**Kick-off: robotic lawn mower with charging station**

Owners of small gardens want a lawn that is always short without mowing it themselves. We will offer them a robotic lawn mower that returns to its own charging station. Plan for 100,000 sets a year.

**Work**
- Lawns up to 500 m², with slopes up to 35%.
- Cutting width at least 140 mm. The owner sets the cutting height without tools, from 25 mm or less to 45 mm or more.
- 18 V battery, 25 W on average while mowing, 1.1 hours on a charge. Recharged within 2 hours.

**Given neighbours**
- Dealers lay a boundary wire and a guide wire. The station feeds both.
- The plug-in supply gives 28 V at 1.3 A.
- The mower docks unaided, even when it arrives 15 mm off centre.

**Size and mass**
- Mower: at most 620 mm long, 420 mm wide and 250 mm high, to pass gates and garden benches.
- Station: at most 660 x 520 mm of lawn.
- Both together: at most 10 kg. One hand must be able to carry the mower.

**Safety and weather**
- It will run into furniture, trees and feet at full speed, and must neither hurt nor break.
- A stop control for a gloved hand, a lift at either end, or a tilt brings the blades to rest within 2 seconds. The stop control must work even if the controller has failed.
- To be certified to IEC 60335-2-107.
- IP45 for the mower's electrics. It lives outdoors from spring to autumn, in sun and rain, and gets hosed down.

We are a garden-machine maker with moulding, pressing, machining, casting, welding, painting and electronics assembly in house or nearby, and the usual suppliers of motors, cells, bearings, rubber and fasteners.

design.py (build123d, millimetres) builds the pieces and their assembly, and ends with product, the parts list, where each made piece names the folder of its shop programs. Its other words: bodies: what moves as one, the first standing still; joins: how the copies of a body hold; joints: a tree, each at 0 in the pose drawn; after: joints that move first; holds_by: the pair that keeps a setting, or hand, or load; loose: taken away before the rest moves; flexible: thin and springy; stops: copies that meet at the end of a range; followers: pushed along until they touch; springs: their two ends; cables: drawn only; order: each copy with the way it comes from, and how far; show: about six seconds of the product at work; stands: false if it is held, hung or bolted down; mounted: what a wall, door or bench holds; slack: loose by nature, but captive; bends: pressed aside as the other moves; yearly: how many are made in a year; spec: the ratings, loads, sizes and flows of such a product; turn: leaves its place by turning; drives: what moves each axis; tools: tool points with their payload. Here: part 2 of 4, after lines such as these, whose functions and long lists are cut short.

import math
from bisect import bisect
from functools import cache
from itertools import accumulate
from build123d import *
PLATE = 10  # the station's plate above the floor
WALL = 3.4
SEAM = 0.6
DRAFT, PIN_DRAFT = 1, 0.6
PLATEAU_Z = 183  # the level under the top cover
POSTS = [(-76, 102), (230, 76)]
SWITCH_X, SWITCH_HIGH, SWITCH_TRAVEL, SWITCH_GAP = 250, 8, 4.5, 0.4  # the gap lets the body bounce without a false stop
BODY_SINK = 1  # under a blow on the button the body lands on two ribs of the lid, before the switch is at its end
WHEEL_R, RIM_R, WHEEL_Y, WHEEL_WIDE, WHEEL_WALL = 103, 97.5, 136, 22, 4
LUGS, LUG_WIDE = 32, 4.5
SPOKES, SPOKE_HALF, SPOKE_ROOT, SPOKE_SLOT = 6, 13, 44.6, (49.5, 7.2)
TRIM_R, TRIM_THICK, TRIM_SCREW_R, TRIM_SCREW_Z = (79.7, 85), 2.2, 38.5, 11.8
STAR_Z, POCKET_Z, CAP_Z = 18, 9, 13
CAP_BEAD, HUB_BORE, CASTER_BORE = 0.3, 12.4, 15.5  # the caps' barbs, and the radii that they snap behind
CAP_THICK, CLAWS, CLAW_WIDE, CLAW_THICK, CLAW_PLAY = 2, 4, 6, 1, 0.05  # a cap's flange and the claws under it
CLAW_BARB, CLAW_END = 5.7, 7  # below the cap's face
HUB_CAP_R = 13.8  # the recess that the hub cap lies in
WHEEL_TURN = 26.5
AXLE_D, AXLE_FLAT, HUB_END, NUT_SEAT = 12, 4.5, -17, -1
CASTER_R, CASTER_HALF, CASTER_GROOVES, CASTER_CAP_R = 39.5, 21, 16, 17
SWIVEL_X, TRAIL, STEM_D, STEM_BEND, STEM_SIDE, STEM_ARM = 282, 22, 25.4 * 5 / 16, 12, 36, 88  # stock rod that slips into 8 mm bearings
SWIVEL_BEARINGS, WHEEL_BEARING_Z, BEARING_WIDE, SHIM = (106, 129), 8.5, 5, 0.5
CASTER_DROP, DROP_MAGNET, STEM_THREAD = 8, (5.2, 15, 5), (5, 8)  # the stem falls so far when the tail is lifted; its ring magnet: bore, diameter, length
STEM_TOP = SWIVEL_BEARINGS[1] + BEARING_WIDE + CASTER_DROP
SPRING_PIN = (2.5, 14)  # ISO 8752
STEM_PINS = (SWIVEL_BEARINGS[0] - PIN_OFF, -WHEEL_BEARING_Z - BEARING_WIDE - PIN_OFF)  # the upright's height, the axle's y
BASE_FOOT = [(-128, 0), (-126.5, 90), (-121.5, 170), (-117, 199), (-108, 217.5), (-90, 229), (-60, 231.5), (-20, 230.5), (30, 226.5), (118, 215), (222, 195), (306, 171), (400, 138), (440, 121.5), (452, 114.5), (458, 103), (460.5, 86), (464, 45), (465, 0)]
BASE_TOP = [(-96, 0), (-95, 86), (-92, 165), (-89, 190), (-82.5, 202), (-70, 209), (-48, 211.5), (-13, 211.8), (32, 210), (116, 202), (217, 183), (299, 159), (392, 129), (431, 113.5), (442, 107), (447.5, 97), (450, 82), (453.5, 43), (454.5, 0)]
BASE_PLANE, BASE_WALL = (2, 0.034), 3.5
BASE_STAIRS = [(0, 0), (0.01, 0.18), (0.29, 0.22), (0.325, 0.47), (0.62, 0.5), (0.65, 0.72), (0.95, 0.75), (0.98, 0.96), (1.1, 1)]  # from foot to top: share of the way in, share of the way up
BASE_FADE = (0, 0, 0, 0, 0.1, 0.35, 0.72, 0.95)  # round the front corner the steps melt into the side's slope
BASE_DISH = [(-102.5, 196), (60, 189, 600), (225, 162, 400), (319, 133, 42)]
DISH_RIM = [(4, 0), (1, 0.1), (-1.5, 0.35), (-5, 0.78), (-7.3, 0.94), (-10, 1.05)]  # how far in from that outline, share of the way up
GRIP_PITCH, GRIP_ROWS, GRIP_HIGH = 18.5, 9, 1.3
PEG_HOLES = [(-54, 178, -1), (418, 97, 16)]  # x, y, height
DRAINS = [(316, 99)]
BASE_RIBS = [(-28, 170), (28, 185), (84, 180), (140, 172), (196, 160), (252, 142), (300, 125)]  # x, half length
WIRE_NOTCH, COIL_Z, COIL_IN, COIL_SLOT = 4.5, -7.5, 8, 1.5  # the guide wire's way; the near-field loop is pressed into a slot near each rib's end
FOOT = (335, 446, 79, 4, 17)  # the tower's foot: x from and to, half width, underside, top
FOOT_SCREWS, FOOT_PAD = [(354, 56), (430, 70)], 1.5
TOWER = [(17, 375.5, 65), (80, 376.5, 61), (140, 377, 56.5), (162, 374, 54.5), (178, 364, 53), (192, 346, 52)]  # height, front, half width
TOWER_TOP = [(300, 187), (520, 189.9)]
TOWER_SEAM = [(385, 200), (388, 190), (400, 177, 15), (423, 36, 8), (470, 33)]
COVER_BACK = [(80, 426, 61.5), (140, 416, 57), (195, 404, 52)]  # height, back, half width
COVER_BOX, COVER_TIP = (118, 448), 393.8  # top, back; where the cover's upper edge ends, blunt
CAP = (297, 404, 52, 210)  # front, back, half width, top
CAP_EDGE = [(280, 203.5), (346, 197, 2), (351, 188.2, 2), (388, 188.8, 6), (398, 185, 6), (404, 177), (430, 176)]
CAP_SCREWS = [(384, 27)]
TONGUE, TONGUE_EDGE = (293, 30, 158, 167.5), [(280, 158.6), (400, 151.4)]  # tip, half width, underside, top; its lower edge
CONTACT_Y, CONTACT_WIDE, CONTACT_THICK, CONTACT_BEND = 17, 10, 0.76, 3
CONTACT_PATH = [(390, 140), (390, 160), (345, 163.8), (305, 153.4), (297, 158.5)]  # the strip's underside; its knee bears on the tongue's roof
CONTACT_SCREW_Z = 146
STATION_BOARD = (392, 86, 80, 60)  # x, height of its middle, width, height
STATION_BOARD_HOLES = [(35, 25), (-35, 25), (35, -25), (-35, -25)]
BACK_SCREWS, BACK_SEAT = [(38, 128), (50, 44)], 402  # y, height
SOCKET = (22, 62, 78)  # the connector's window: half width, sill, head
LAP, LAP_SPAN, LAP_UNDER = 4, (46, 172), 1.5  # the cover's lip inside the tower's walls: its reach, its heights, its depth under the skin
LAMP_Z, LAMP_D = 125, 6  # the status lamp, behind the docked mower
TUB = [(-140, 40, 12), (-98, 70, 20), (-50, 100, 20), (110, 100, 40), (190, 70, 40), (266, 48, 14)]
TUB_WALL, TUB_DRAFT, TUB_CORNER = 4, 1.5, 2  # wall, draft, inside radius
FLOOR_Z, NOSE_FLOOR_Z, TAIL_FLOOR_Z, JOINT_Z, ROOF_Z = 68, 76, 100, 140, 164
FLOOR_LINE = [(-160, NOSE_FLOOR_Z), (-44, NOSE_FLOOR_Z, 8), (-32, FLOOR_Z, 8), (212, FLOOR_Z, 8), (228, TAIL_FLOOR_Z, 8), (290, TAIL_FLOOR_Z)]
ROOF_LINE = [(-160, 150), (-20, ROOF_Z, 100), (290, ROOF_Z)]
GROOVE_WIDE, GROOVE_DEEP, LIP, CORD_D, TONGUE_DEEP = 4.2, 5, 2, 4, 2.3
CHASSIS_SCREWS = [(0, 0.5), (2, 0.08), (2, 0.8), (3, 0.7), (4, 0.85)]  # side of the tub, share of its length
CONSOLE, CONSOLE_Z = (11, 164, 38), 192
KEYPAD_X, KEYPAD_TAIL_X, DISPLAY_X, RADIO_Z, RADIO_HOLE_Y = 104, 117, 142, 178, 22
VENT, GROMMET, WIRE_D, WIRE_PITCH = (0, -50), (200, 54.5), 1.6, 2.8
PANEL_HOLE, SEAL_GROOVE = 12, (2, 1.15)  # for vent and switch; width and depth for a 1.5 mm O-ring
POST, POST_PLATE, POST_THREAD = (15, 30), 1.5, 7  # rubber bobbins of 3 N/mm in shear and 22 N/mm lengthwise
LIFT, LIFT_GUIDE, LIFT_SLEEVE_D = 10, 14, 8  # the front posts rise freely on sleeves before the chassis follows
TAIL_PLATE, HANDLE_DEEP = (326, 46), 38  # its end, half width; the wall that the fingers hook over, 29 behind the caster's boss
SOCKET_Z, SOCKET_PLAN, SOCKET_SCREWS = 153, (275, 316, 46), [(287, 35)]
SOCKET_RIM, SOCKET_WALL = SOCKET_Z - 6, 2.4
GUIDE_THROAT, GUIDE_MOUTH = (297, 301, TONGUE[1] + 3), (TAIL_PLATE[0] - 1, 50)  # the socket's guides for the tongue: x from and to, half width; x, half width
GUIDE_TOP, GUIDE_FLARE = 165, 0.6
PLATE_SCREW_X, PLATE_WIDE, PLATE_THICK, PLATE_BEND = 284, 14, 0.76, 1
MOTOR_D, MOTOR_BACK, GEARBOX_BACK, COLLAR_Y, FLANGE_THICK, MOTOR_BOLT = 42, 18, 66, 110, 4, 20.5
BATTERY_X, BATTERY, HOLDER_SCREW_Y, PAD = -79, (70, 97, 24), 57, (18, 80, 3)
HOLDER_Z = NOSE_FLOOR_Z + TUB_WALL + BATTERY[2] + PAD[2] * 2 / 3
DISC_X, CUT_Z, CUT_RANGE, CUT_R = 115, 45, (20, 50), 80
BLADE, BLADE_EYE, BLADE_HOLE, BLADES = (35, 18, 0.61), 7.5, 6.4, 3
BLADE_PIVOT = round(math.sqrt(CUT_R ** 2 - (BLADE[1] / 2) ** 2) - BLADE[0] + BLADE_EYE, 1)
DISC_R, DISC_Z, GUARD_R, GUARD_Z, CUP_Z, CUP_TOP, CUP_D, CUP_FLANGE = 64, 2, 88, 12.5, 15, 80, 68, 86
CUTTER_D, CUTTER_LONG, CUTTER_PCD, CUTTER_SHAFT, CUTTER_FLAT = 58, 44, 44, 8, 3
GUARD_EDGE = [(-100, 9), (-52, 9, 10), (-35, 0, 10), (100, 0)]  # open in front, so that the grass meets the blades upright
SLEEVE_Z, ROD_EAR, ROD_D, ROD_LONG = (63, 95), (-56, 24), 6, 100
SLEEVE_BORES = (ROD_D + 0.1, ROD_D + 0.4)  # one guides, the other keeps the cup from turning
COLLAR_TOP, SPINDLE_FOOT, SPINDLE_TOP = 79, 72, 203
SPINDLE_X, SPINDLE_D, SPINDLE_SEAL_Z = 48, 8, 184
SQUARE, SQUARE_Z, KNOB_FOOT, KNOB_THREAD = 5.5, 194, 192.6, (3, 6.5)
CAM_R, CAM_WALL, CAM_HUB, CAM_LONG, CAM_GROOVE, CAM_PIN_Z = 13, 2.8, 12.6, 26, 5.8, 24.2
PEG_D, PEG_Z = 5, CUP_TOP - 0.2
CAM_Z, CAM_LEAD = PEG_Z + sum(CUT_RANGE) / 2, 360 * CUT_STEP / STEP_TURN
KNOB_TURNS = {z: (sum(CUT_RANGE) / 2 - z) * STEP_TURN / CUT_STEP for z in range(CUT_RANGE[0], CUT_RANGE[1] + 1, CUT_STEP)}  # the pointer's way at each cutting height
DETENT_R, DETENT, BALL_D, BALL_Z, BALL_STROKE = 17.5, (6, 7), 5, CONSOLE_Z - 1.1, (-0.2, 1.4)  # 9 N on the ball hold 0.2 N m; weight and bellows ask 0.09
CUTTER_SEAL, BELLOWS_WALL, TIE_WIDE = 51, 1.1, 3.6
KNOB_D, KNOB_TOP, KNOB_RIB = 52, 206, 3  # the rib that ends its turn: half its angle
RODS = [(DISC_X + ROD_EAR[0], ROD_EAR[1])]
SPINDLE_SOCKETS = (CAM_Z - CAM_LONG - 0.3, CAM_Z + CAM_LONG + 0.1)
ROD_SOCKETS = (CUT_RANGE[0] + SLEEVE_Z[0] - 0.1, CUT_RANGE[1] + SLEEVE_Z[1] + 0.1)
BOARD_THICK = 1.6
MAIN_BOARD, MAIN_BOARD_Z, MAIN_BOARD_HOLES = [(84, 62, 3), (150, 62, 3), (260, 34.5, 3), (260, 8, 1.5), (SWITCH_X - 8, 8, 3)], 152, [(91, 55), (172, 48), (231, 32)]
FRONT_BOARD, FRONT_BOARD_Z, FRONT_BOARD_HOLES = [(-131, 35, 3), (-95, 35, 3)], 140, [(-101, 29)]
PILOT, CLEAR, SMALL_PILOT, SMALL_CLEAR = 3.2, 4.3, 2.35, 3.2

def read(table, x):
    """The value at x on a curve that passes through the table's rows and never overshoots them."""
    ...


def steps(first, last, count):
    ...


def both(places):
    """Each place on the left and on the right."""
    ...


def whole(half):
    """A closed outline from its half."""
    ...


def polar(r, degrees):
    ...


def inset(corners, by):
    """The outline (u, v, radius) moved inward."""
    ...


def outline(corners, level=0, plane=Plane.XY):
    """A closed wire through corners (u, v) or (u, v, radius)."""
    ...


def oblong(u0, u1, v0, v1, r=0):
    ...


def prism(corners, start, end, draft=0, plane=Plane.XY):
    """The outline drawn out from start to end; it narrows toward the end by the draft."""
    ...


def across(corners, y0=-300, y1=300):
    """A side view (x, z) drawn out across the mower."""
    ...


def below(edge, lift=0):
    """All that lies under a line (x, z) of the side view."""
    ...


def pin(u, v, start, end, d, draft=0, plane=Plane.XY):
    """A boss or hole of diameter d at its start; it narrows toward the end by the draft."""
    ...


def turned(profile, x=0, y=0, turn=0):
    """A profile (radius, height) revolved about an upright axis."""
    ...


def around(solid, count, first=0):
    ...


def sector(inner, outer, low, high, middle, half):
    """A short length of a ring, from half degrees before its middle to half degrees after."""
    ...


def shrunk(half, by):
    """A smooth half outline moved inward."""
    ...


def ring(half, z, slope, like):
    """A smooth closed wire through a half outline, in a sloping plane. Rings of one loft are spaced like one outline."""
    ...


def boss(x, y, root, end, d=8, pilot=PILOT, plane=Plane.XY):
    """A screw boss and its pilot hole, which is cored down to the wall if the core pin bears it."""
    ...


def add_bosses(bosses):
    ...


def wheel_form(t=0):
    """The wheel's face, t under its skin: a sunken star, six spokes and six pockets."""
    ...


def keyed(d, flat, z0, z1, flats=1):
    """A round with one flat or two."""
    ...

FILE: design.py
def make_drive_wheel():
    mid = WHEEL_WIDE / 2
    with BuildPart() as wheel:
        add(wheel_form())
        add(wheel_form(WHEEL_WALL), mode=Mode.SUBTRACT)
        lug = oblong(RIM_R - 1.5, WHEEL_R, -LUG_WIDE / 2, LUG_WIDE / 2)
        add(around(prism(lug, mid, WHEEL_WIDE - 2, 1.5), LUGS // 2, 360 / LUGS - WHEEL_TURN) + around(prism(lug, mid, 1, 1.5), LUGS // 2, -WHEEL_TURN))
        # Hub with the nut's well, its ribs, and cups for the trim's screws
        add(around(prism(oblong(13, RIM_R - 2, -1.2, 1.2), WHEEL_WIDE, 0.5, 0.6).rotate(Axis.Z, 180 / SPOKES) & wheel_form(1.5), SPOKES))
        add(turned([(87, WHEEL_WIDE - 2), (87.3, 2), (89.5, 2), (89.8, WHEEL_WIDE - 2)]))
        add(turned([(0, HUB_END), (9.6, HUB_END), (9.9, NUT_SEAT - 3.5), (15.2, NUT_SEAT - 3.5), (15.5, CAP_Z - 1), (0, CAP_Z - 1)]))
        add(turned([(0, NUT_SEAT), (12.1, NUT_SEAT), *cap_seat(HUB_BORE, CAP_Z), (HUB_CAP_R, CAP_Z - CAP_THICK), (HUB_CAP_R, CAP_Z + 1), (0, CAP_Z + 1)]), mode=Mode.SUBTRACT)
        add(keyed(AXLE_D + 0.1, AXLE_FLAT + 0.05, HUB_END - 1, NUT_SEAT + 1, 2), mode=Mode.SUBTRACT)
        add(around(pin(TRIM_SCREW_R, 0, WHEEL_WIDE - 1, TRIM_SCREW_Z, 10.4, DRAFT), 3))
        add(around(pin(TRIM_SCREW_R, 0, WHEEL_WIDE + 1, WHEEL_WIDE - 7, 6.6, 0.6) + pin(TRIM_SCREW_R, 0, 5, 20, SMALL_CLEAR), 3), mode=Mode.SUBTRACT)
    return wheel.part


def make_wheel_trim():
    root, half = SPOKE_SLOT
    with BuildPart() as trim:
        with BuildSketch(Plane.XY.offset(WHEEL_WIDE)):
            Circle(TRIM_R[1])
            Circle(TRIM_R[0], mode=Mode.SUBTRACT)
            with PolarLocations(SPOKE_ROOT + 30, SPOKES):
                SlotCenterToCenter(60, 2 * SPOKE_HALF)
            Circle(TRIM_R[1], mode=Mode.INTERSECT)
            with PolarLocations(root + 30, SPOKES - 1, 360 / SPOKES, 360 - 360 / SPOKES):
                SlotCenterToCenter(60, 2 * half, mode=Mode.SUBTRACT)
            fillet(vertices().filter_by(lambda v: math.hypot(v.X, v.Y) > TRIM_R[1] - 0.1 and abs(v.Y) > 1), 4)
            fillet(vertices().filter_by(lambda v: abs(math.hypot(v.X, v.Y) - TRIM_R[0]) < 0.01), 1.5)
        extrude(amount=TRIM_THICK)
        add_bosses([boss(*polar(TRIM_SCREW_R, 120 * k), WHEEL_WIDE + 1.1, WHEEL_WIDE - 7, 5.9, SMALL_PILOT) for k in range(3)])
    return trim.part


def cap_claws(bore):
    """Springy claws under a cap's flange, whose barbs snap behind the lip of its bore"""
    neck, root = bore - CLAW_PLAY, -CAP_THICK
    back = neck - CLAW_THICK
    barb = [(neck, 0.4 - CLAW_BARB), (bore + CAP_BEAD, -CLAW_BARB), (bore - 0.4, -CLAW_END)]
    ring_ = turned([(back - 1, root / 2), (neck + 0.5, root / 2), (neck + 0.5, root), (neck, root, 0.3), *barb, (back + 0.1, -CLAW_END), (back, root, 0.5), (back - 1, root)], turn=180)
    return around(ring_ & prism(oblong(0, 2 * bore, -CLAW_WIDE / 2, CLAW_WIDE / 2), 0, -CLAW_END - 1, DRAFT), CLAWS, 180 / CLAWS)


def make_hub_cap():
    with BuildPart() as cap:
        add(pin(0, 0, 0, -CAP_THICK, 2 * (HUB_CAP_R - SEAM)))
        add(cap_claws(HUB_BORE))
    return cap.part


def caster_form(t=0):
    return turned([(0, -t), (CASTER_R - t, -t), (CASTER_R - 0.4 - t, 7, 20), (CASTER_R - 5 - t * 0.7, CASTER_HALF - 2 - t * 0.7, 11 - t), (CASTER_CAP_R + 3, CASTER_HALF - t), (0, CASTER_HALF - t)])


def make_caster_half():
    """Two halves are welded to one hollow wheel"""
    low, high = WHEEL_BEARING_Z, WHEEL_BEARING_Z + BEARING_WIDE
    with BuildPart() as half:
        add(caster_form())
        add(caster_form(WALL), mode=Mode.SUBTRACT)
        add(around(prism(oblong(CASTER_R - 1.1, CASTER_R + 2, -1.1, 1.1), -0.1, 16, -DRAFT), CASTER_GROOVES, 11), mode=Mode.SUBTRACT)
        add(turned([(0, 0), (9.6, 0), (10.8, 10.5), (CASTER_CAP_R + 1.5, 10.5), (CASTER_CAP_R + 2, CASTER_HALF - 1), (0, CASTER_HALF - 1)]))
        add(pin(0, CASTER_R - 1.9, 0.5, -1.5, 1.5))  # locates the other half
        add(pin(0, 1.9 - CASTER_R, 0, 1.8, 1.6), mode=Mode.SUBTRACT)
        add(turned([(0, -1), (6.6, -1), (6.7, low), (7.95, low), (8, high), (15.45, high), *cap_seat(CASTER_BORE, CASTER_HALF), (CASTER_CAP_R, CASTER_HALF - CAP_THICK), (CASTER_CAP_R + 0.1, CASTER_HALF + 1), (0, CASTER_HALF + 1)]), mode=Mode.SUBTRACT)
    return half.part


def make_caster_cap():
    with BuildPart() as cap:
        add(pin(0, 0, 0, -CAP_THICK, 2 * (CASTER_CAP_R - SEAM)))
        add(cap_claws(CASTER_BORE))
        add([turned([(r - 0.4, 1), (r - 0.3, -0.3), (r + 0.3, -0.3), (r + 0.4, 1)]) for r in (3.5, 5, 15)], mode=Mode.SUBTRACT)
    return cap.part


def cap_seat(bore, top):
    """The lip and the groove for a cap whose face lies at top, from the bottom up."""
    groove, barb = bore + CAP_BEAD + 0.02, top - CLAW_BARB
    return [(bore, top - CLAW_END - 0.3), (groove, barb - 0.3), (groove, barb + 0.02), (bore, barb + 0.4), (bore + 0.05, top - CAP_THICK, 0.3)]


# Station

def dish_z(x):
    """The dish rises from the grip ribs to the caster."""
    return GRIP_HIGH * (x / (SWIVEL_X - TRAIL + 2) - 1)


def dish(t=0):
    """The hollow that the mower stands in; its soft rim grows out of the plate toward the rear."""
    (top, slope), floor, rise = BASE_PLANE, dish_z(0), dish_z(1) - dish_z(0)

    def level(by, up, more=0):
        lean = rise + (slope - rise) * up
        plan = [(x if x > 0 else BASE_DISH[0][0], *rest) for x, *rest in inset(whole(BASE_DISH), by - t * 0.55)]
        return outline(plan, 0, Plane((0, 0, floor + (top - floor) * up + more - t), (1, 0, lean), (-lean, 0, 1)))
    by, up = DISH_RIM[-1]
    return Solid.make_loft([*(level(*row) for row in DISH_RIM), level(by - 1, up, 10)], True)


@cache
def base_form(t=0):
    """The plate, t under its skin: steps at the front that fade into a sloping rim, and the dish that the mower stands in."""
    lip = BASE_STAIRS[1][1]

    def level(out, up):
        side = out if not lip < up < 0.9 else (up - lip) / (1 - lip) * 1.02
        half = [(a[0] + (b[0] - a[0]) * f, a[1] + (b[1] - a[1]) * f) for a, b, fade in zip(BASE_FOOT, BASE_TOP, (*BASE_FADE, *[1] * len(BASE_FOOT))) for f in [out + (side - out) * fade]]
        return ring(shrunk(half, t * 0.8), -PLATE + (PLATE + BASE_PLANE[0]) * up - t * (0.75 if up < 1 else 1), BASE_PLANE[1] * up, BASE_FOOT)
    stairs = BASE_STAIRS if not t else [*BASE_STAIRS[:2], (0.3, 0.3), (0.63, 0.58), (0.97, 0.84), (1.15, 1)]
    return Solid.make_loft([level(*s) for s in stairs], True) - dish(t)


def foot_plan(grown=0):
    return inset(oblong(FOOT[0], FOOT[1], -FOOT[2], FOOT[2], 9), -grown)


def grip_ribs():
    ribs = []
    for row in range(GRIP_ROWS):
        x = 1.5 + GRIP_PITCH * (row - GRIP_ROWS // 2)
        spans = [(82, 116), (127, 161), (171, 189)][:2 + (row > 1)] if row % 2 else [(104, 139), (149, 183 if row else 173)]
        ribs += [prism(oblong(x - 2.8, x + 2.8, *sorted((side * y0, side * y1)), 2.6), dish_z(x) - 0.3, dish_z(x) + GRIP_HIGH, 20) for y0, y1 in spans for side in (-1, 1)]
    return ribs


def make_station_base():
    seat, t = FOOT[3], BASE_WALL
    with BuildPart() as base:
        add(base_form())
        add(base_form(t), mode=Mode.SUBTRACT)
        add(prism(foot_plan(SEAM + 2.4), seat - t, 20, -DRAFT) & below([(300, BASE_PLANE[0] + 300 * BASE_PLANE[1] - 2), (480, BASE_PLANE[0] + 480 * BASE_PLANE[1] - 2)]))
        add(prism(foot_plan(SEAM), seat, 25, -DRAFT), mode=Mode.SUBTRACT)
        add(grip_ribs())
        # Ribs and feet down to the ground
        ribs = [prism(oblong(x - 1.3, x + 1.3, -half, half), -2.2, -PLATE, 0.6) for x, half in BASE_RIBS]
        ribs += [prism(oblong(-60, end, side * y - 1.3, side * y + 1.3), -2.3, -PLATE, 0.6) for y, end in ((70, 306), (146, 197)) for side in (-1, 1)]
        add(ribs + [pin(x, y, seat - 1, -PLATE, 4.4, DRAFT) for x, y in both([(348, 30), (436, 30)])])
        add([pin(x, y, seat - t + 0.5, seat - t - FOOT_PAD, 9, DRAFT) for x, y in both(FOOT_SCREWS)])
        add([pin(x, y, z - 1.5, -PLATE, 25, DRAFT) for x, y, z in both(PEG_HOLES)])
        add([pin(x, y, z + 4, 3 - PLATE, 20, DRAFT) + pin(x, y, z, -PLATE - 1, 12) for x, y, z in both(PEG_HOLES)], mode=Mode.SUBTRACT)
        holes = [pin(x, y, -t - 1, 8, 6) for x, y in both(DRAINS)] + [pin(x, y, seat + 1, seat - t - FOOT_PAD, CLEAR) for x, y in both(FOOT_SCREWS)]
        add([*holes, pin(410, 0, seat + 1, seat - t - 1, 12), prism(oblong(-132, -120, -WIRE_NOTCH / 2, WIRE_NOTCH / 2), -PLATE - 1, 0)], mode=Mode.SUBTRACT)
        # The guide wire runs on along the centre line, through every rib and out at the rear; slots pinch the near-field loop
        add(prism(oblong(BASE_RIBS[0][0] - 5, BASE_FOOT[-1][0] + 5, -WIRE_NOTCH / 2, WIRE_NOTCH / 2), -PLATE - 1, WIRE_NOTCH - PLATE, 4), mode=Mode.SUBTRACT)
        add([prism(oblong(x - 3, x + 3, y - COIL_SLOT / 2, y + COIL_SLOT / 2), COIL_Z + 1, -PLATE - 1, -PIN_DRAFT) for x, y in both([(x, half - COIL_IN) for x, half in BASE_RIBS])], mode=Mode.SUBTRACT)
    return base.part


@cache
def tower_form(t=0):
    lean, fronts, halves = 100 * math.tan(math.radians(DRAFT)), [row[:2] for row in TOWER], [row[::2] for row in TOWER]
    sections = []
    for z in steps(TOWER[0][0] - 16 - t, TOWER[-1][0] + t, 17):
        x = read(fronts, z) + t * math.hypot(1, (read(fronts, z + 1) - read(fronts, z - 3)) / 4) + min(z - TOWER[0][0], 0) / 40
        half = read(halves, z) - t - min(z - TOWER[0][0], 0) / 20
        sections.append(outline([(x, -half, 10 - t), (480 + t, -half - lean), (480 + t, half + lean), (x, half, 10 - t)], z))
    return Solid.make_loft(sections) & below(TOWER_TOP, -t)


def behind_seam(gap=0):
    return across(inset([*TOWER_SEAM, (500, TOWER_SEAM[-1][1]), (500, 200)], gap))


def lap(play=0):
    """The room of the cover's lip, which reaches forward inside the tower's side walls."""
    low, high = LAP_SPAN
    return (tower_form(LAP_UNDER + 0.3 - play) & behind_seam(-LAP - 2 * play) & prism(oblong(385, 430, -80, 80), low - play, high + play)) - behind_seam(SEAM + 1)


def foot_top(drop=0):
    return [(300, FOOT[4] - 2 - drop), (520, FOOT[4] + 1 - drop)]


def tower_root():
    """The blend from the tower's walls into its foot."""
    (x0, z0), (x1, z1), (_, x, half) = *foot_top(), TOWER[0]
    level = Plane((0, 0, z0 - x0 * (z1 - z0) / (x1 - x0)), (x1 - x0, 0, z1 - z0), (z0 - z1, 0, x1 - x0))
    plan = [(x, -half, 10), (480, -half - 1.8), (480, half + 1.8), (x, half, 10)]
    return Solid.make_loft([outline(inset(plan, -out), up, level) for out, up in ((5.5, -0.4), (2.6, 0.6), (0.7, 2.4), (-0.9, 6))])


def tower_sill(t):
    """The low wall, t thick, that closes the tower's back under its cover."""
    x = FOOT[1] - 1 - t
    return across([(x + 0.5, -10), (500, -10), (500, 40), (x - 0.4, 40)])


def tongue_form(t=0):
    tip, half, low, top = TONGUE
    return Solid.make_loft([outline(oblong(t - w, w - t, low - 10, z - t, 3 - t * 0.8), x, Plane.YZ) for x, w, z in ((tip + t, half - 1.5, top - 1.2), (380 + 2 * t, half, top))], True)


def make_tower():
    x, z, _, _ = STATION_BOARD
    with BuildPart() as tower:
        add([tower_form(), tower_root()])
        add(behind_seam() + below(foot_top(1.5)) + prism(oblong(FOOT[1] - 1, 500, -100, 100), 0, 50), mode=Mode.SUBTRACT)
        add((prism(foot_plan(), FOOT[4] + 1, FOOT[3], DRAFT) & below(foot_top())) - (prism(foot_plan(-2.5), FOOT[3] - 1, FOOT[4], DRAFT) & below(foot_top(WALL))))
        # The tongue that enters the mower's tail, and the bosses inside
        add(tongue_form() - below(TONGUE_EDGE))
        add([tower_form(WALL) - tower_sill(WALL), tongue_form(2.4) - below(TONGUE_EDGE, -0.3)], mode=Mode.SUBTRACT)
        add([lap(0.3), pin(0, LAMP_Z, 370, 385, LAMP_D, 0, Plane.YZ)], mode=Mode.SUBTRACT)
        add_bosses([boss(u, v, FOOT[4] - 2.6, FOOT[3]) for u, v in both(FOOT_SCREWS)])
        add_bosses([boss(side * CONTACT_Y, CONTACT_SCREW_Z, 378.6, CONTACT_PATH[0][0], 6, SMALL_PILOT, Plane.YZ) for side in (-1, 1)]
                   + [boss(u, z + v, 378.6, x, 6, SMALL_PILOT, Plane.YZ) for u, v in STATION_BOARD_HOLES]
                   + [boss(side * u, v, 378.6, BACK_SEAT, 8, PILOT, Plane.YZ) for u, v in BACK_SCREWS for side in (-1, 1)])
        add([prism([(u - 2.2, v - 2.15, 2), (u + 25, v - 2.5), (u + 25, v + 2.5), (u - 2.2, v + 2.15, 2)], 183, 195) for u, v in both(CAP_SCREWS)], mode=Mode.SUBTRACT)
    return tower.part


@cache
def tower_cover_form(t=0):
    lean = 60 * math.tan(math.radians(DRAFT))

    def section(z, x, half, rise=0):
        level = Plane((x, 0, z), (1, 0, -rise), (rise, 0, 1))
        return outline([(-75 - t, t - half - lean), (-t, t - half, 6 - t), (-t, half - t, 6 - t), (-75 - t, half + lean - t)], 0, level)
    top, end = COVER_BOX
    back = Solid.make_loft([section(z, x, half - 0.4) for z, x, half in COVER_BACK], True) & below([(300, 191), *CAP_EDGE[3:]], -SEAM - t)
    box = Solid.make_loft([section(28 - t, end, 64.4), section(top - 3 - t / 2, end, 59, 0.02), section(top - t, end - 3 + t / 2, 56.5 + t / 2, 0.02)], True)
    return back + box


def make_tower_cover():
    half, sill, head = SOCKET
    with BuildPart() as cover:
        add(tower_cover_form() & behind_seam(SEAM) & across(oblong(COVER_TIP, 500, 0, 200)))
        add(lap())
        add(tower_cover_form(WALL), mode=Mode.SUBTRACT)
        # Screw wells and the connector's window
        wells = [(side * y, z) for y, z in BACK_SCREWS for side in (-1, 1)]
        add([pin(y, z, BACK_SEAT, 452, 12.5, -0.6, Plane.YZ) & tower_cover_form(WALL / 2) for y, z in wells])
        add([pin(y, z, BACK_SEAT + WALL, 455, 8.4, -0.6, Plane.YZ) + pin(y, z, BACK_SEAT - 1, 410, CLEAR, 0, Plane.YZ) for y, z in wells], mode=Mode.SUBTRACT)
        add(prism(oblong(-half, half, sill, head, 2), 435, 455, 0, Plane.YZ), mode=Mode.SUBTRACT)
    return cover.part

@cache
def cap_form(t=0):
    front, back, half, top = CAP

    def level(by, z, pulled):
        return outline(inset([(front, 3 - half, 9), (back - pulled, -half - 0.5, 11), (back - pulled, half + 0.5, 11), (front, half - 3, 9), (front + 3, 0, 300)], by), z)
    rounding = [(t - 1.2, 170 - t, -4), (t, top - 8, 3), (0.7 + t * 0.95, top - 4.5 - t * 0.3, 4.5), (2.6 + t * 0.7, top - 1.8 - t * 0.7, 6.5), (5.5 + t * 0.3, top - 0.3 - t * 0.95, 9), (8, top - t, 12)]
    trough = Solid.make_loft([outline(inset([(-41, top + 3), (-33, top - deep, 6), (33, top - deep, 6), (41, top + 3), (41, 230), (-41, 230)], -t), x, Plane.YZ) for x, deep in ((345, -0.5), (415, 5))], True)
    return Solid.make_loft([level(*r) for r in rounding], True) - trough


def make_tower_cap():
    with BuildPart() as cap:
        add(cap_form())
        add(cap_form(2.5), mode=Mode.SUBTRACT)
        add(below(CAP_EDGE), mode=Mode.SUBTRACT)
        add_bosses([boss(x, y, CAP[3] - 4.4, read(TOWER_TOP, x) + 0.02) for x, y in both(CAP_SCREWS)])
    return cap.part


def bent_strip(path, thick, radius):
    """The side view of a strip that lies to the right of a path of straights, with that inside radius at its bends."""
    ways = [(Vector(*b) - Vector(*a)).normalized() for a, b in zip(path, path[1:])]
    near, far = [], []
    for p, a, b in zip(path, ways[:1] + ways, ways + ways[-1:]):
        q, turn = Vector(*p) + Vector(a.Y + b.Y, -a.X - b.X) * (thick / (1 + a.dot(b))), a.cross(b).Z
        near.append((*p, radius + thick * (turn < 0)) if turn else p)
        far.append((q.X, q.Y, radius + thick * (turn > 0)) if turn else (q.X, q.Y))
    return near + far[::-1]


def make_contact():
    """The station's leaf contact"""
    with BuildPart() as contact:
        add(across(bent_strip(CONTACT_PATH, CONTACT_THICK, CONTACT_BEND), -CONTACT_WIDE / 2, CONTACT_WIDE / 2))
        add(pin(0, CONTACT_SCREW_Z, 385, 395, SMALL_CLEAR, 0, Plane.YZ), mode=Mode.SUBTRACT)
    return contact.part


def board(corners, holes):
    with BuildPart() as pcb:
        add(prism(corners, 0, BOARD_THICK))
        with Locations(*holes):
            Hole(SMALL_CLEAR / 2)
    return pcb.part


def make_station_board():
    _, _, wide, high = STATION_BOARD
    return board(oblong(-wide / 2, wide / 2, -high / 2, high / 2, 3), STATION_BOARD_HOLES)


def make_station_connector():
    """Snap-in block with the supply's socket and three wire terminals"""
    (half, sill, head), x = SOCKET, COVER_BOX[1]
    with BuildPart() as block:
        add(prism(oblong(0.1 - half, half - 0.1, sill + 0.1, head - 0.1, 2), x - 16, x, 0, Plane.YZ))
        add(prism(oblong(-half - 2, half + 2, sill - 5.5, head + 5.5, 3), x, x + 1.5, 0, Plane.YZ))
        add([prism(oblong(side * half - 0.6, side * half + 0.6, sill + 4, head - 4), x - WALL - 3, x - WALL - 0.1, 0, Plane.YZ) for side in (-1, 1)])
        add([pin(-12, (sill + head) / 2, x - 9, x + 2, 10, 0, Plane.YZ), *(prism(oblong(y, y + 4, sill + 4, head - 4), x - 7, x + 2, 0, Plane.YZ) for y in (0, 7, 14))], mode=Mode.SUBTRACT)
    return block.part


def make_status_lamp():
    """Green for whole loops, red for a broken one"""
    with BuildPart() as lamp:
        add(turned([(0, -11), (LAMP_D / 2 - 0.03, -11), (LAMP_D / 2 - 0.03, 0), (4, 0), (4, 1), (2, 1), (2, 3, 1.8), (0, 3)]))
    return lamp.part


# Chassis and what it holds

def tub_plan(grown=0):
    return inset(whole(TUB), -grown)


def beside_tub(side, share, by):
    """A place outside one of the tub's sides, and the way out."""
    a, b = Vector(*TUB[side][:2]), Vector(*TUB[side + 1][:2])
    way = (b - a).normalized()
    p = a + (b - a) * share + Vector(-way.Y, way.X) * by
    return round(p.X, 1), round(p.Y, 1), math.degrees(math.atan2(way.X, -way.Y))


def chassis_screws():
    return [(x, side * y, side * way) for x, y, way in (beside_tub(*place, GROOVE_WIDE + LIP + 3.3) for place in CHASSIS_SCREWS) for side in (-1, 1)]


def ear(x, y, way, r, long, z0, z1):
    """A lug round (x, y) that runs back to the rim."""
    return prism([(r, -r, r - 0.1), (r, r, r - 0.1), (-long, r + 2), (-long, -r - 2)], z0, z1, DRAFT).moved(Location((x, y, 0), way))


def eased(solid, r, way):
    """The solid, rounded where its walls meet its top (way 1) or its bottom (way -1)."""
    rims = [edge for face in solid.faces() if face.normal_at().Z * way > 0.3 for edge in face.edges()]
    return solid.fillet(r, [edge for edge in rims if sum(edge.is_same(other) for other in rims) == 1])


@cache
def tub_form(t=0):
    return eased(prism(inset(tub_plan(), t - 0.26), JOINT_Z + 10, 50, TUB_DRAFT) - below(FLOOR_LINE, t), TUB_CORNER + TUB_WALL - t, -1)


def motor_bolts():
    return [(u * MOTOR_BOLT, v * MOTOR_BOLT) for u in (-1, 1) for v in (-1, 1)]


def motor_bore(side):
    """The gearmotor's seat with its lead-in, and the pilot holes of its screws."""
    seat = pin(WHEEL_R, 0, side * 94, side * (COLLAR_Y + 1), MOTOR_D + 0.4, -0.6, Plane.ZX) + pin(WHEEL_R, 0, side * (COLLAR_Y + 1), side * (COLLAR_Y - 2), MOTOR_D + 2.9, 30, Plane.ZX)
    return [seat, *(pin(WHEEL_R + u, v, side * (COLLAR_Y + 1), side * (COLLAR_Y - 11), PILOT, PIN_DRAFT, Plane.ZX) for u, v in motor_bolts())]


def make_lower_chassis():
    floor, groove_z, rim = FLOOR_Z + TUB_WALL, JOINT_Z - GROOVE_DEEP, GROOVE_WIDE + LIP
    shelf = NOSE_FLOOR_Z + TUB_WALL
    with BuildPart() as tub:
        add(tub_form() - prism(oblong(-200, 300, -200, 200), JOINT_Z, 160))
        add(Solid.make_loft([outline(tub_plan(by), z) for by, z in ((-1, groove_z - 3.7), (rim - 0.15, groove_z - 2.5), (rim, JOINT_Z))], True))
        # Motor collars
        for side in (-1, 1):
            add([pin(WHEEL_R, 0, side * 97, side * COLLAR_Y, MOTOR_D + 9.5, DRAFT, Plane.ZX), *(pin(WHEEL_R + u, v, side * 97, side * COLLAR_Y, 8.6, DRAFT, Plane.ZX) for u, v in motor_bolts())])
        # Screw bosses outside the seal, each with a web
        add([pin(x, y, JOINT_Z, JOINT_Z - 15, 8.8, DRAFT) for x, y, _ in chassis_screws()])
        add([prism(oblong(-11, 0, -1.2, 1.2), groove_z - 1, JOINT_Z - 14, DRAFT).moved(Location((x, y, 0), way)) for x, y, way in chassis_screws()])
        # The tail: a plate with the carrying handle, the caster's boss, two webs and the charging socket's bosses
        add(prism(oblong(TUB[-1][0] + rim - 1, TAIL_PLATE[0], -TAIL_PLATE[1], TAIL_PLATE[1], 4), JOINT_Z, JOINT_Z - TUB_WALL, DRAFT))
        end, half = TAIL_PLATE
        grip = oblong(TUB[-1][0] - 14, end - 0.3, 0.3 - half, half - 0.3, 6)
        add(prism(grip, JOINT_Z - 1, JOINT_Z - HANDLE_DEEP, PIN_DRAFT) - prism(inset(grip, TUB_WALL - 0.2), JOINT_Z - 1, JOINT_Z - HANDLE_DEEP, -PIN_DRAFT))
        add([pin(SWIVEL_X, 0, JOINT_Z, SWIVEL_BEARINGS[0], 21.8, 0.6), *(pin(x, y, JOINT_Z, JOINT_Z - 14, 8.8, DRAFT) for x, y in both(SOCKET_SCREWS))])
        add([prism(oblong(TUB[-1][0] - 3, SWIVEL_X - 4, y - 1.5, y + 1.5), JOINT_Z - 2, SWIVEL_BEARINGS[0] + 1, 0.6) for y in (-6.5, 6.5)])
        add(tub_form(TUB_WALL), mode=Mode.SUBTRACT)
        add(prism(tub_plan(GROOVE_WIDE), JOINT_Z + 1, groove_z, DRAFT) - prism(tub_plan(0.05), groove_z, JOINT_Z + 1, DRAFT), mode=Mode.SUBTRACT)
        # On the floor: the cup's collar, sockets for spindle and guide rods, the battery's nest, stiffening ribs
        add([pin(DISC_X, 0, floor - 1, COLLAR_TOP, CUP_D + 7, DRAFT), pin(SPINDLE_X, 0, floor - 1, SPINDLE_SOCKETS[0], 15, DRAFT), *(pin(x, y, floor - 1, ROD_SOCKETS[0], 13, DRAFT) for x, y in both(RODS))])
        nest = oblong(BATTERY_X - BATTERY[0] / 2, BATTERY_X + BATTERY[0] / 2, -BATTERY[1] / 2, BATTERY[1] / 2, 3)
        add(prism(inset(nest, -2.6), shelf - 3, shelf + 8, DRAFT) - prism(inset(nest, -0.3), shelf - 3, shelf + 8, -DRAFT))
        add([prism(oblong(x - 1.2, x + 1.2, -half, half), floor - 1, floor + 7, DRAFT) for x, half in ((34, 96), (198, 63.5))])
        add([prism(oblong(-36, end, side * y - 1.2, side * y + 1.2), floor - 1, floor + 6.5, DRAFT) for y, end in ((54, 210), (76, 162)) for side in (-1, 1)])
        add([prism(oblong(x - 1.4, x + 1.4, *sorted((side * 88, side * 98))), floor - 1, JOINT_Z - 3, PIN_DRAFT) & tub_form(1) for x in (-34, 34, 70, 106) for side in (-1, 1)])
        add_bosses([boss(BATTERY_X, side * HOLDER_SCREW_Y, shelf - 1, HOLDER_Z) for side in (-1, 1)])
        low, high = SWIVEL_BEARINGS
        add([*motor_bore(-1), *motor_bore(1), pin(DISC_X, 0, FLOOR_Z - 1, COLLAR_TOP + 1, CUP_D + 1, -DRAFT),
             pin(SPINDLE_X, 0, SPINDLE_FOOT, SPINDLE_SOCKETS[0], SPINDLE_D + 0.2, -PIN_DRAFT), *(pin(x, y, SPINDLE_FOOT, ROD_SOCKETS[0], ROD_D + 0.05, -PIN_DRAFT) for x, y in both(RODS)),
             turned([(0, low), (7.96, low), (7.96, low + BEARING_WIDE), (6.7, low + BEARING_WIDE), (7, high), (7.96, high), (7.96, high + BEARING_WIDE), (8.4, high + BEARING_WIDE + 0.6), (8.5, JOINT_Z), (0, JOINT_Z)], SWIVEL_X),
             *(pin(x, y, JOINT_Z, JOINT_Z - 12, PILOT, PIN_DRAFT) for x, y, *_ in chassis_screws() + both(SOCKET_SCREWS))], mode=Mode.SUBTRACT)
    return tub.part


@cache
def lid_form(t=0):
    x0, x1, half = CONSOLE
    roof = eased(prism(inset(tub_plan(), t - 0.2), JOINT_Z - 4 * bool(t) + 1, 180, 2) & below(ROOF_LINE, -t), TUB_CORNER + TUB_WALL - t, 1)
    form = roof + eased(prism(inset(oblong(x0, x1, -half, half, 9), t), 155, CONSOLE_Z - t, 2), TUB_CORNER + 1 - t / TUB_WALL, 1)
    return form.fillet(TUB_CORNER + t, [edge for face in form.faces() for wire in face.inner_wires() for edge in wire.edges()])


def make_upper_chassis():
    top, roof, tip = JOINT_Z + WALL, ROOF_Z - TUB_WALL, SPINDLE_FOOT + ROD_LONG + 0.45
    with BuildPart() as lid:
        add(lid_form())
        add(prism(tub_plan(GROOVE_WIDE + LIP), JOINT_Z, top, DRAFT))
        add([ear(x, y, way, 5.5, 6, JOINT_Z, top) for x, y, way in chassis_screws()])
        add([ear(x, side * y, side * beside_tub(k, 0, 0)[2], POST[0] / 2 + 3.5, long, JOINT_Z, top) for (x, y), k, long in zip(POSTS, (1, 4), (12, 14)) for side in (-1, 1)])
        # Guides for the front posts' sleeves, rims that centre the rear posts, and the ribs that the body lands on
        add([pin(x, y, JOINT_Z + 1, top - LIFT_GUIDE, LIFT_SLEEVE_D + 5.6, DRAFT) for x, y in both(POSTS[:1])])
        add([turned([(POST[0] / 2 + 0.2, top - 1), (POST[0] / 2 + 2.7, top - 1), (POST[0] / 2 + 2.6, top + 2), (POST[0] / 2 + 1.3, top + 2), (POST[0] / 2 + 0.2, top + 0.6)], x, y) for x, y in both(POSTS[1:])])
        add([prism(oblong(SWITCH_X - 10, SWITCH_X + 4, y - 1.5, y + 1.5), ROOF_Z - 1, PLATEAU_Z - WALL - BODY_SINK, DRAFT) for y in (-14, 14)])
        add(prism(tub_plan(GROOVE_WIDE / 2 + 1.1), JOINT_Z, JOINT_Z - TONGUE_DEEP, 3) - prism(tub_plan(GROOVE_WIDE / 2 - 1.1), JOINT_Z, JOINT_Z - TONGUE_DEEP, -3))
        add(lid_form(TUB_WALL), mode=Mode.SUBTRACT)
        # The scale round the knob: the higher the cut, the longer its tick
        add([prism(oblong(KNOB_D / 2 + 1.5, KNOB_D / 2 + 1.5 + z / 9, -0.6, 0.6), CONSOLE_Z - 0.4, CONSOLE_Z + 1).moved(Location((SPINDLE_X, 0, 0), turn)) for z, turn in KNOB_TURNS.items()], mode=Mode.SUBTRACT)
        add(sector(DETENT_R + 2.2, DETENT_R + 5.2, CONSOLE_Z - 1, CONSOLE_Z + 2.8, 90, 180 - KNOB_TURNS[CUT_RANGE[0]] - KNOB_RIB).moved(Location((SPINDLE_X, 0, 0))))  # the knob's stop
        x, (d, long) = SPINDLE_X - DETENT_R, DETENT
        add_bosses([(pin(x, 0, CONSOLE_Z - 2, CONSOLE_Z - long - 2.6, d + 5, DRAFT), pin(x, 0, CONSOLE_Z, CONSOLE_Z - long, d - 0.06) + pin(x, 0, CONSOLE_Z, CONSOLE_Z - 1, d + 0.7))])
        add([pin(SPINDLE_X, 0, CONSOLE_Z - 2, SPINDLE_SOCKETS[1], 15.4, PIN_DRAFT), *(pin(x, y, CONSOLE_Z - 2, ROD_SOCKETS[1], 12.6, PIN_DRAFT) for x, y in both(RODS))])
        add([pin(x, y, tip, ROD_SOCKETS[1], ROD_D + 0.05, -PIN_DRAFT) + pin(x, y, tip, CONSOLE_Z - TUB_WALL, ROD_D - 1.2, PIN_DRAFT) for x, y in both(RODS)], mode=Mode.SUBTRACT)
        add_bosses([boss(x, y, roof + 2.5, MAIN_BOARD_Z, 6, SMALL_PILOT) for x, y in both(MAIN_BOARD_HOLES)]
                   + [boss(x, y, read([row[:2] for row in ROOF_LINE[:2]], x) - 2.5, FRONT_BOARD_Z, 6, SMALL_PILOT) for x, y in both(FRONT_BOARD_HOLES)]
                   + [boss(KEYPAD_X, side * RADIO_HOLE_Y, CONSOLE_Z - 3, RADIO_Z, 6, SMALL_PILOT) for side in (-1, 1)])
        add([pin(SPINDLE_X, 0, CONSOLE_Z, SPINDLE_SOCKETS[1], SPINDLE_D + 0.2, -PIN_DRAFT),
             *(pin(x, y, roof - 1, ROOF_Z + 1, d) for x, y, d in ((*VENT, PANEL_HOLE + 0.2), (SWITCH_X, 0, PANEL_HOLE + 0.2), (*GROMMET, 8))),
             prism(oblong(DISPLAY_X - 14, DISPLAY_X + 14, -29, 29, 1), CONSOLE_Z + 1, 185, DRAFT), prism(oblong(KEYPAD_TAIL_X - 1.2, KEYPAD_TAIL_X + 1.2, -8, 8, 1), CONSOLE_Z + 1, 185, DRAFT),
             *(pin(x, y, JOINT_Z, top, CLEAR) for x, y, *_ in chassis_screws() + both(POSTS[1:])), *(pin(x, y, JOINT_Z, top, LIFT_SLEEVE_D + 0.3) + pin(x, y, JOINT_Z, top - LIFT_GUIDE, LIFT_SLEEVE_D + 0.3, -PIN_DRAFT) for x, y in both(POSTS[:1]))], mode=Mode.SUBTRACT)
    return lid.part


def make_sealing_cord():
    z = JOINT_Z - GROOVE_DEEP
    with BuildPart() as cord:
        add(prism(tub_plan(GROOVE_WIDE / 2 + CORD_D / 2 - 0.15), z, z + CORD_D))
        add(prism(tub_plan(GROOVE_WIDE / 2 - CORD_D / 2 + 0.15), z, z + CORD_D), mode=Mode.SUBTRACT)
        fillet(edges().filter_by(Plane.XY).filter_by(lambda e: e.bounding_box().size.Z < 0.1), 1.5)
    return cord.part


def make_battery_holder():
    long, wide = BATTERY[0] / 2, HOLDER_SCREW_Y + 7
    with BuildPart() as holder:
        add(prism([(-12, -wide, 6), (12, -wide, 6), (12, -16, 4), (long + 3, -14, 2), (long + 3, 14, 2), (12, 16, 4), (12, wide, 6), (-12, wide, 6), (-12, 16, 4), (-long - 3, 14, 2), (-long - 3, -14, 2), (-12, -16, 4)], 0, 2.5, DRAFT))
        add([prism(oblong(*sorted((side * (long + 0.4), side * (long + 2.8))), -11, 11), 0.5, -8, DRAFT) for side in (-1, 1)])
        add([prism(oblong(x - 0.9, x + 0.9, 3 - wide, wide - 3), 2, 8, DRAFT) for x in (-8, 8)])
        nest = oblong(-PAD[0] / 2, PAD[0] / 2, -PAD[1] / 2, PAD[1] / 2)
        add(prism(inset(nest, -1.7), 0.5, -1.2, DRAFT) - prism(inset(nest, -0.1), 0.5, -1.2, -DRAFT))  # a fence round the foam pad
        with Locations(*both([(0, HOLDER_SCREW_Y)])):
            Hole(CLEAR / 2)
    return holder.part


def socket_form(t=0):
    x0, x1, half = SOCKET_PLAN
    return prism(inset(oblong(x0, x1, -half, half, 4), t), SOCKET_RIM - t, SOCKET_Z - t, DRAFT)


def tongue_guide(side):
    """A wall that carries on from the charging slot's cheek and centres the tongue, so that each contact lands on its plate."""
    (x0, x1, throat), (x2, wide) = GUIDE_THROAT, GUIDE_MOUTH
    plan = [(x, side * y, *r) for x, y, *r in bent_strip([(x2, wide), (x1, throat), (x0, throat)], SOCKET_WALL, SOCKET_WALL)]
    levels = ((SOCKET_RIM, GUIDE_FLARE), (SOCKET_Z, GUIDE_FLARE), (SOCKET_Z + 1, 0), (GUIDE_TOP, 0))
    return Solid.make_loft([outline(inset(plan, (z - SOCKET_Z) * math.tan(math.radians(DRAFT)) - flare), z) for z, flare in levels], True)


def make_charging_socket():
    with BuildPart() as socket:
        add([socket_form(), tongue_guide(-1), tongue_guide(1)])
        add(socket_form(SOCKET_WALL), mode=Mode.SUBTRACT)
        add([pin(x, y, SOCKET_Z - 1, JOINT_Z, 13, DRAFT) for x, y in both(SOCKET_SCREWS)])
        add([pin(x, y, SOCKET_Z + 1, JOINT_Z + WALL, 8.8, DRAFT) + pin(x, y, JOINT_Z, SOCKET_Z, CLEAR) for x, y in both(SOCKET_SCREWS)], mode=Mode.SUBTRACT)
        add([pin(x, y, SOCKET_Z - 1, SOCKET_Z - 10.5, 6.4, DRAFT) for x, y in both([(PLATE_SCREW_X, CONTACT_Y)])])
        add([pin(x, y, SOCKET_Z, SOCKET_Z - 10.5, SMALL_PILOT, PIN_DRAFT) for x, y in both([(PLATE_SCREW_X, CONTACT_Y)])], mode=Mode.SUBTRACT)
        add(prism(oblong(SOCKET_PLAN[0] - 9, SWIVEL_X + 8.6, -8.6, 8.6, 8.5), JOINT_Z, SOCKET_Z + 1, DRAFT), mode=Mode.SUBTRACT)  # room for the caster's magnet
        # Ribs keep the plates from turning, and lie lower than these so that a contact off centre still touches
        add([prism(oblong(288, 313, y - 0.8, y + 0.8), SOCKET_Z - 0.5, SOCKET_Z + 0.5, DRAFT) for side in (-1, 1) for y in (side * (CONTACT_Y - PLATE_WIDE / 2 - 1), side * (CONTACT_Y + PLATE_WIDE / 2 + 1))])
    return socket.part


PLATE_PATH = [(SOCKET_PLAN[1] + 4.5, -3.5), (SOCKET_PLAN[1] + 1, 0), (PLATE_SCREW_X - 6, 0)]


def make_charging_plate():
    with BuildPart() as plate:
        add(across(bent_strip(PLATE_PATH, PLATE_THICK, PLATE_BEND), -PLATE_WIDE / 2, PLATE_WIDE / 2))
        with Locations((PLATE_SCREW_X, 0)):
            Hole(SMALL_CLEAR / 2)
    return plate.part


def make_main_board():
    return board(whole(MAIN_BOARD), both(MAIN_BOARD_HOLES))


def make_front_board():
    return board(whole(FRONT_BOARD), both(FRONT_BOARD_HOLES))


# Cutting module

def cutter_bolts():
    return [polar(CUTTER_PCD / 2, 45 + 90 * k) for k in range(4)]


def seal_groove(bore, z):
    """The room for a face seal of that bore and a 1.5 mm cord, from z upward."""
    wide, deep = SEAL_GROOVE
    return turned(oblong(bore / 2 - 0.2, bore / 2 - 0.2 + wide, z, z + deep))


def cup_form(t=0):
    return pin(0, 0, CUP_TOP + t, CUP_Z + t, CUP_D - 2 * t, 0.55)


def make_motor_cup():
    (x, y), cam = ROD_EAR, SPINDLE_X - DISC_X
    with BuildPart() as cup:
        add(cup_form())
        add([pin(0, 0, CUP_TOP, CUP_TOP - WALL, CUP_FLANGE, DRAFT), prism(whole([(x - 8, y + 8, 7), (-15, y + 11)]), CUP_TOP, CUP_TOP - WALL, DRAFT)])
        add(pin(cam, 0, CUP_TOP, CUP_TOP - WALL, 2 * CAM_R + 2, -DRAFT), mode=Mode.SUBTRACT)
        add(pin(0, PEG_Z, -CUP_D / 2, cam + CAM_HUB / 2 + 1.5, PEG_D, 0, Plane.YZ))  # runs in the cam's groove
        # The rods' sleeves, each with a rib to the rim
        add([pin(u, v, CUP_TOP - 1, z, ROD_D + 6.5, DRAFT) for u, v in both([ROD_EAR]) for z in SLEEVE_Z])
        add([prism(oblong(CUP_D / 2 - 2, math.hypot(x, y), -1.2, 1.2), CUP_TOP - 1, CUP_TOP + 6, DRAFT).rotate(Axis.Z, math.degrees(math.atan2(v, u))) for u, v in both([ROD_EAR])])
        add(cup_form(WALL) & prism(oblong(-CUP_D, CUP_D, -CUP_D, CUP_D), 0, CUP_TOP), mode=Mode.SUBTRACT)
        add([pin(0, 0, CUP_Z, CUP_Z + WALL, 22.2), *(pin(u, v, *SLEEVE_Z, d) for (u, v), d in zip(both([ROD_EAR]), SLEEVE_BORES)), seal_groove(CUTTER_SEAL, CUP_Z + WALL - SEAL_GROOVE[1]),
             *(pin(u, v, CUP_Z, CUP_Z + WALL, 4.5) for u, v in cutter_bolts())], mode=Mode.SUBTRACT)
    return cup.part


def bellows_line():
    """The inside of the bellows from the collar up to the cup's flange. Its folds lie flat in 8 mm, and have 10.6 at the lowest cut."""
    low, high, top = CUP_D / 2 + 3, CUP_D / 2 - 0.45, CUT_Z + CUP_TOP - WALL
    folds = steps(COLLAR_TOP + 1, top - 6, 5)
    return [(low, FLOOR_Z + TUB_WALL + 0.5), (low, folds[0]), (43.5, folds[1]), (36.5, folds[2]), (43.5, folds[3]), (high, folds[4]), (high, top)]


def make_bellows():
    with BuildPart() as bellows:
        add(turned(bent_strip(bellows_line(), BELLOWS_WALL, 0.6)))
    return bellows.part


def guard_form(t=0):
    return turned([(0, -2 - t), (GUARD_R - t, -2 - t), (GUARD_R - 1.5 - t, CUP_Z - t, 9 - t), (0, CUP_Z - t)])


def make_disc_guard():
    with BuildPart() as guard:
        add(guard_form())
        add([guard_form(CUP_Z - GUARD_Z), below(GUARD_EDGE)], mode=Mode.SUBTRACT)
        add([pin(0, 0, 0, CUP_Z, 26), *(pin(x, y, 0, CUP_Z, 4.5) for x, y in cutter_bolts())], mode=Mode.SUBTRACT)
    return guard.part


def make_cutting_disc():
    top = DISC_Z + WALL
    with BuildPart() as disc:
        add(turned([(0, DISC_Z), (DISC_R, DISC_Z), (DISC_R - 0.2, top + 3), (DISC_R - 2, top + 3), (DISC_R - 2.2, top), (16, top), (15.8, GUARD_Z - 1), (14.2, GUARD_Z - 1), (14, top), (7.6, top), (7.4, CUP_Z - 1), (0, CUP_Z - 1)]))
        add(around(prism(oblong(15, DISC_R - 1, -0.9, 0.9), top - 1, top + 2.5, DRAFT), BLADES, 60))
        add(around(pin(BLADE_PIVOT, 0, top - 1, top + 4.2, 12.5, DRAFT), BLADES))
        add(around(prism([(BLADE_PIVOT + u, v) for u, v in (polar(4.12, 60 * k) for k in range(6))], top, top + 5, -0.6) + pin(BLADE_PIVOT, 0, 0, top + 1, 4.2), BLADES), mode=Mode.SUBTRACT)
        add([keyed(CUTTER_SHAFT + 0.1, CUTTER_FLAT + 0.05, top, CUP_Z), pin(0, 0, 0, top + 1, 4.5)], mode=Mode.SUBTRACT)
    return disc.part


BLADE_BEVEL, BLADE_LAND = 18, 0.08


def make_blade():
    long, wide, thick = BLADE
    land = (thick - BLADE_LAND) / math.tan(math.radians(BLADE_BEVEL))
    with BuildPart() as blade:
        with BuildSketch(Plane.YZ.offset(-BLADE_EYE)):
            Polygon((-wide / 2, 0), (wide / 2, 0), (wide / 2, BLADE_LAND), (wide / 2 - land, thick), (land - wide / 2, thick), (-wide / 2, BLADE_LAND), align=None)
        extrude(amount=long)
        Hole(BLADE_HOLE / 2)
    return blade.part


BLADE_SCREW = [(0, -2.8), (4.6, -2.8), (5.5, -1.9), (5.5, 0), (3, 0), (3, DISC_Z), (2, DISC_Z), (2, 10.9), (1.6, 11.4), (0, 11.4)]
BLADE_SCREW_KEY = (3, 2)  # across its flats, deep
BLADE_THREAD = (DISC_Z + 0.8, BLADE_SCREW[-1][1])


def make_blade_screw():
    with BuildPart() as screw:
        add(turned(BLADE_SCREW))
        with BuildSketch(Plane.XY.offset(BLADE_SCREW[0][1])):
            RegularPolygon(BLADE_SCREW_KEY[0] / 2, 6, major_radius=False)
        extrude(amount=BLADE_SCREW_KEY[1], mode=Mode.SUBTRACT)
    return screw.part


SPINDLE_GROOVE = (6.5, SPINDLE_SEAL_Z - 0.85, SPINDLE_SEAL_Z + 0.85)  # for the O-ring: diameter, from, to


def make_height_spindle():
    r, (root, low, high), (d, deep) = SPINDLE_D / 2, SPINDLE_GROOVE, KNOB_THREAD
    with BuildPart() as spindle:
        add(turned([(0, SPINDLE_FOOT), (r - 0.6, SPINDLE_FOOT), (r, SPINDLE_FOOT + 0.6), (r, SQUARE_Z), (0, SQUARE_Z)]))
        add([turned(oblong(root / 2, r + 1, low, high)), *(pin(CAM_Z + side * CAM_PIN_Z, 0, -r - 1, r + 1, SPRING_PIN[0], 0, Plane.ZX) for side in (-1, 1))], mode=Mode.SUBTRACT)
        with BuildSketch(Plane.XY.offset(SQUARE_Z)):
            Rectangle(SQUARE, SQUARE)
        extrude(amount=SPINDLE_TOP - SQUARE_Z)
        add([pin(0, 0, SPINDLE_TOP, SPINDLE_TOP - deep, d), turned([(0, SPINDLE_TOP), (1.25, SPINDLE_TOP), (1.25, SPINDLE_TOP - deep - 1.5), (0, SPINDLE_TOP - deep - 2.25)])], mode=Mode.SUBTRACT)
    return spindle.part


CAM_FOOT = 3 - CAM_LONG


def make_height_cam():
    """Half of a barrel cam, counted from its middle. Two stand hub to hub and leave one turn of groove for the cup's peg."""
    low, top, half = -(CAM_LEAD + CAM_GROOVE) / 2, CAM_LEAD / 2, SPRING_PIN[0] / 2
    room = Solid.sweep(Face(outline(oblong(CAM_R - 5, CAM_R + 1, 0, 40), 0, Plane.XZ)), Edge.make_helix(CAM_LEAD, CAM_LEAD / 2, CAM_R), is_frenet=True)
    with BuildPart() as cam:
        add(turned([(0, CAM_FOOT), (CAM_R, CAM_FOOT), (CAM_R - 0.4, top), (CAM_R - CAM_WALL + 0.4, top), (CAM_R - CAM_WALL, CAM_FOOT + 2.5), (0, CAM_FOOT + 2.5)], turn=90))
        for z, turn in ((low, 180), (low + CAM_LEAD / 2, 0)):
            add(room.moved(Location((0, 0, z), turn)), mode=Mode.SUBTRACT)
        add(prism([(0, low), (0.4, top), (-0.4, top)], -CAM_R - 1, -CAM_R + 5, 0, Plane.YZ), mode=Mode.SUBTRACT)
        add([pin(0, 0, CAM_FOOT + 1, z, CAM_HUB, PIN_DRAFT) for z in (0, -CAM_LONG)])
        add([pin(0, 0, CAM_FOOT, -CAM_LONG, SPINDLE_D + 0.1), pin(0, 0, CAM_FOOT, 0, SPINDLE_D + 0.1, -PIN_DRAFT), prism(oblong(-half, half, -CAM_HUB, CAM_HUB), -CAM_LONG, half - CAM_PIN_Z - 0.05)], mode=Mode.SUBTRACT)
    return cam.part


def knob_form(t=0):
    foot = KNOB_FOOT - t
    dial = turned([(0, foot), (KNOB_D / 2 - t, foot), (KNOB_D / 2 - 0.4 - t, CONSOLE_Z + 6 - t, 2.6 - t), (0, CONSOLE_Z + 6 - t)])
    return dial + prism(inset(oblong(3 - KNOB_D / 2, KNOB_D / 2 - 3, -8.5, 8.5, 6), t), CONSOLE_Z + 2, KNOB_TOP - t, 3)


def make_height_knob():
    half = SQUARE / 2 + 0.1
    with BuildPart() as knob:
        add(knob_form())
        add(knob_form(2.2), mode=Mode.SUBTRACT)
        add(pin(0, 0, KNOB_TOP - 1, SQUARE_Z + 0.5, 12.4, DRAFT))
        add([prism(oblong(-half, half, -half, half), SPINDLE_TOP, SQUARE_Z, -PIN_DRAFT), pin(0, 0, SPINDLE_TOP - 1, KNOB_TOP, KNOB_THREAD[0] + 0.3)], mode=Mode.SUBTRACT)
        add(prism([(12, -3.5), (21, 0), (12, 3.5)], KNOB_TOP - 0.4, KNOB_TOP + 1), mode=Mode.SUBTRACT)  # the pointer
        # The ball's track, with a notch for each height, and the rib that meets the console's stop
        add(turned([(DETENT_R - 1.1, KNOB_FOOT), (DETENT_R + 1.1, KNOB_FOOT), (DETENT_R + 1.25, KNOB_TOP), (DETENT_R - 1.25, KNOB_TOP)]) & knob_form(1.1))
        add(sector(DETENT_R, KNOB_D / 2 - 1.5, KNOB_FOOT, CONSOLE_Z + 4.5, 270, KNOB_RIB))
        apex = BALL_Z + BALL_D / math.sqrt(2)
        add([prism([(-3, apex - 3), (3, apex - 3), (0, apex)], DETENT_R - 2, DETENT_R + 2, 0, Plane.YZ).rotate(Axis.Z, 180 - turn) for turn in KNOB_TURNS.values()], mode=Mode.SUBTRACT)
    return knob.part


def stem_path():
    """The caster's stem from its top: down, out over the wheel, down beside it, and through it."""
    return [(0, 0, STEM_TOP), (0, 0, STEM_ARM), (-TRAIL, -STEM_SIDE, STEM_ARM), (-TRAIL, -STEM_SIDE, CASTER_R), (-TRAIL, 18.5, CASTER_R)]


def make_caster_stem():
    with BuildPart() as stem:
        with BuildLine():
            FilletPolyline(*stem_path(), radius=STEM_BEND)
        with BuildSketch(Plane.XY.offset(STEM_TOP)):
            Circle(STEM_D / 2)
        sweep()
        (d, deep), (z, y) = STEM_THREAD, STEM_PINS
        add([pin(z, 0, -STEM_D, STEM_D, SPRING_PIN[0], 0, Plane.ZX), pin(y, CASTER_R, -TRAIL - STEM_D, STEM_D - TRAIL, SPRING_PIN[0], 0, Plane.YZ)], mode=Mode.SUBTRACT)
        add([pin(0, 0, STEM_TOP, STEM_TOP - deep, d), turned([(0, STEM_TOP), (2.1, STEM_TOP), (2.1, STEM_TOP - deep - 2), (0, STEM_TOP - deep - 3.25)])], mode=Mode.SUBTRACT)
    return stem.part


# Bought parts

def make_wheel_motor():
    """Brushless motor and planetary gearbox; its axis counts from the mower's middle."""
    r, face = MOTOR_D / 2, COLLAR_Y + FLANGE_THICK
    with BuildPart() as motor:
        add(turned([(0, MOTOR_BACK - 3), (7, MOTOR_BACK - 3), (7, MOTOR_BACK), (r, MOTOR_BACK, 2), (r, GEARBOX_BACK), (r - 0.6, GEARBOX_BACK), (r - 0.6, GEARBOX_BACK + 2), (r, GEARBOX_BACK + 2), (r, face), (13, face), (12, face + 4), (0, face + 4)]))
        add(prism(oblong(-26.5, 26.5, -26.5, 26.5, 6), COLLAR_Y, face))
        add([turned(oblong(21.7, 24.5, COLLAR_Y - 1, COLLAR_Y + 1.5)), pin(0, 0, 96, face + 5, AXLE_D + 0.1), pin(0, 0, 96, 100, AXLE_D + 4.1), *(pin(u, v, COLLAR_Y, face, CLEAR) for u, v in motor_bolts())], mode=Mode.SUBTRACT)
    return motor.part

def make_wheel_shaft():
    shoulder, seat = WHEEL_Y + HUB_END, WHEEL_Y + NUT_SEAT
    with BuildPart() as shaft:
        add(turned([(0, 96.05), (8, 96.05), (8, 99.95), (AXLE_D / 2, 99.95), (AXLE_D / 2, shoulder - 0.9), (8, shoulder - 0.9), (8, shoulder), (0, shoulder)]))
        add([keyed(AXLE_D, AXLE_FLAT, shoulder, seat - 0.5, 2), pin(0, 0, seat - 0.5, seat + 11.5, 8)])
    return shaft.part
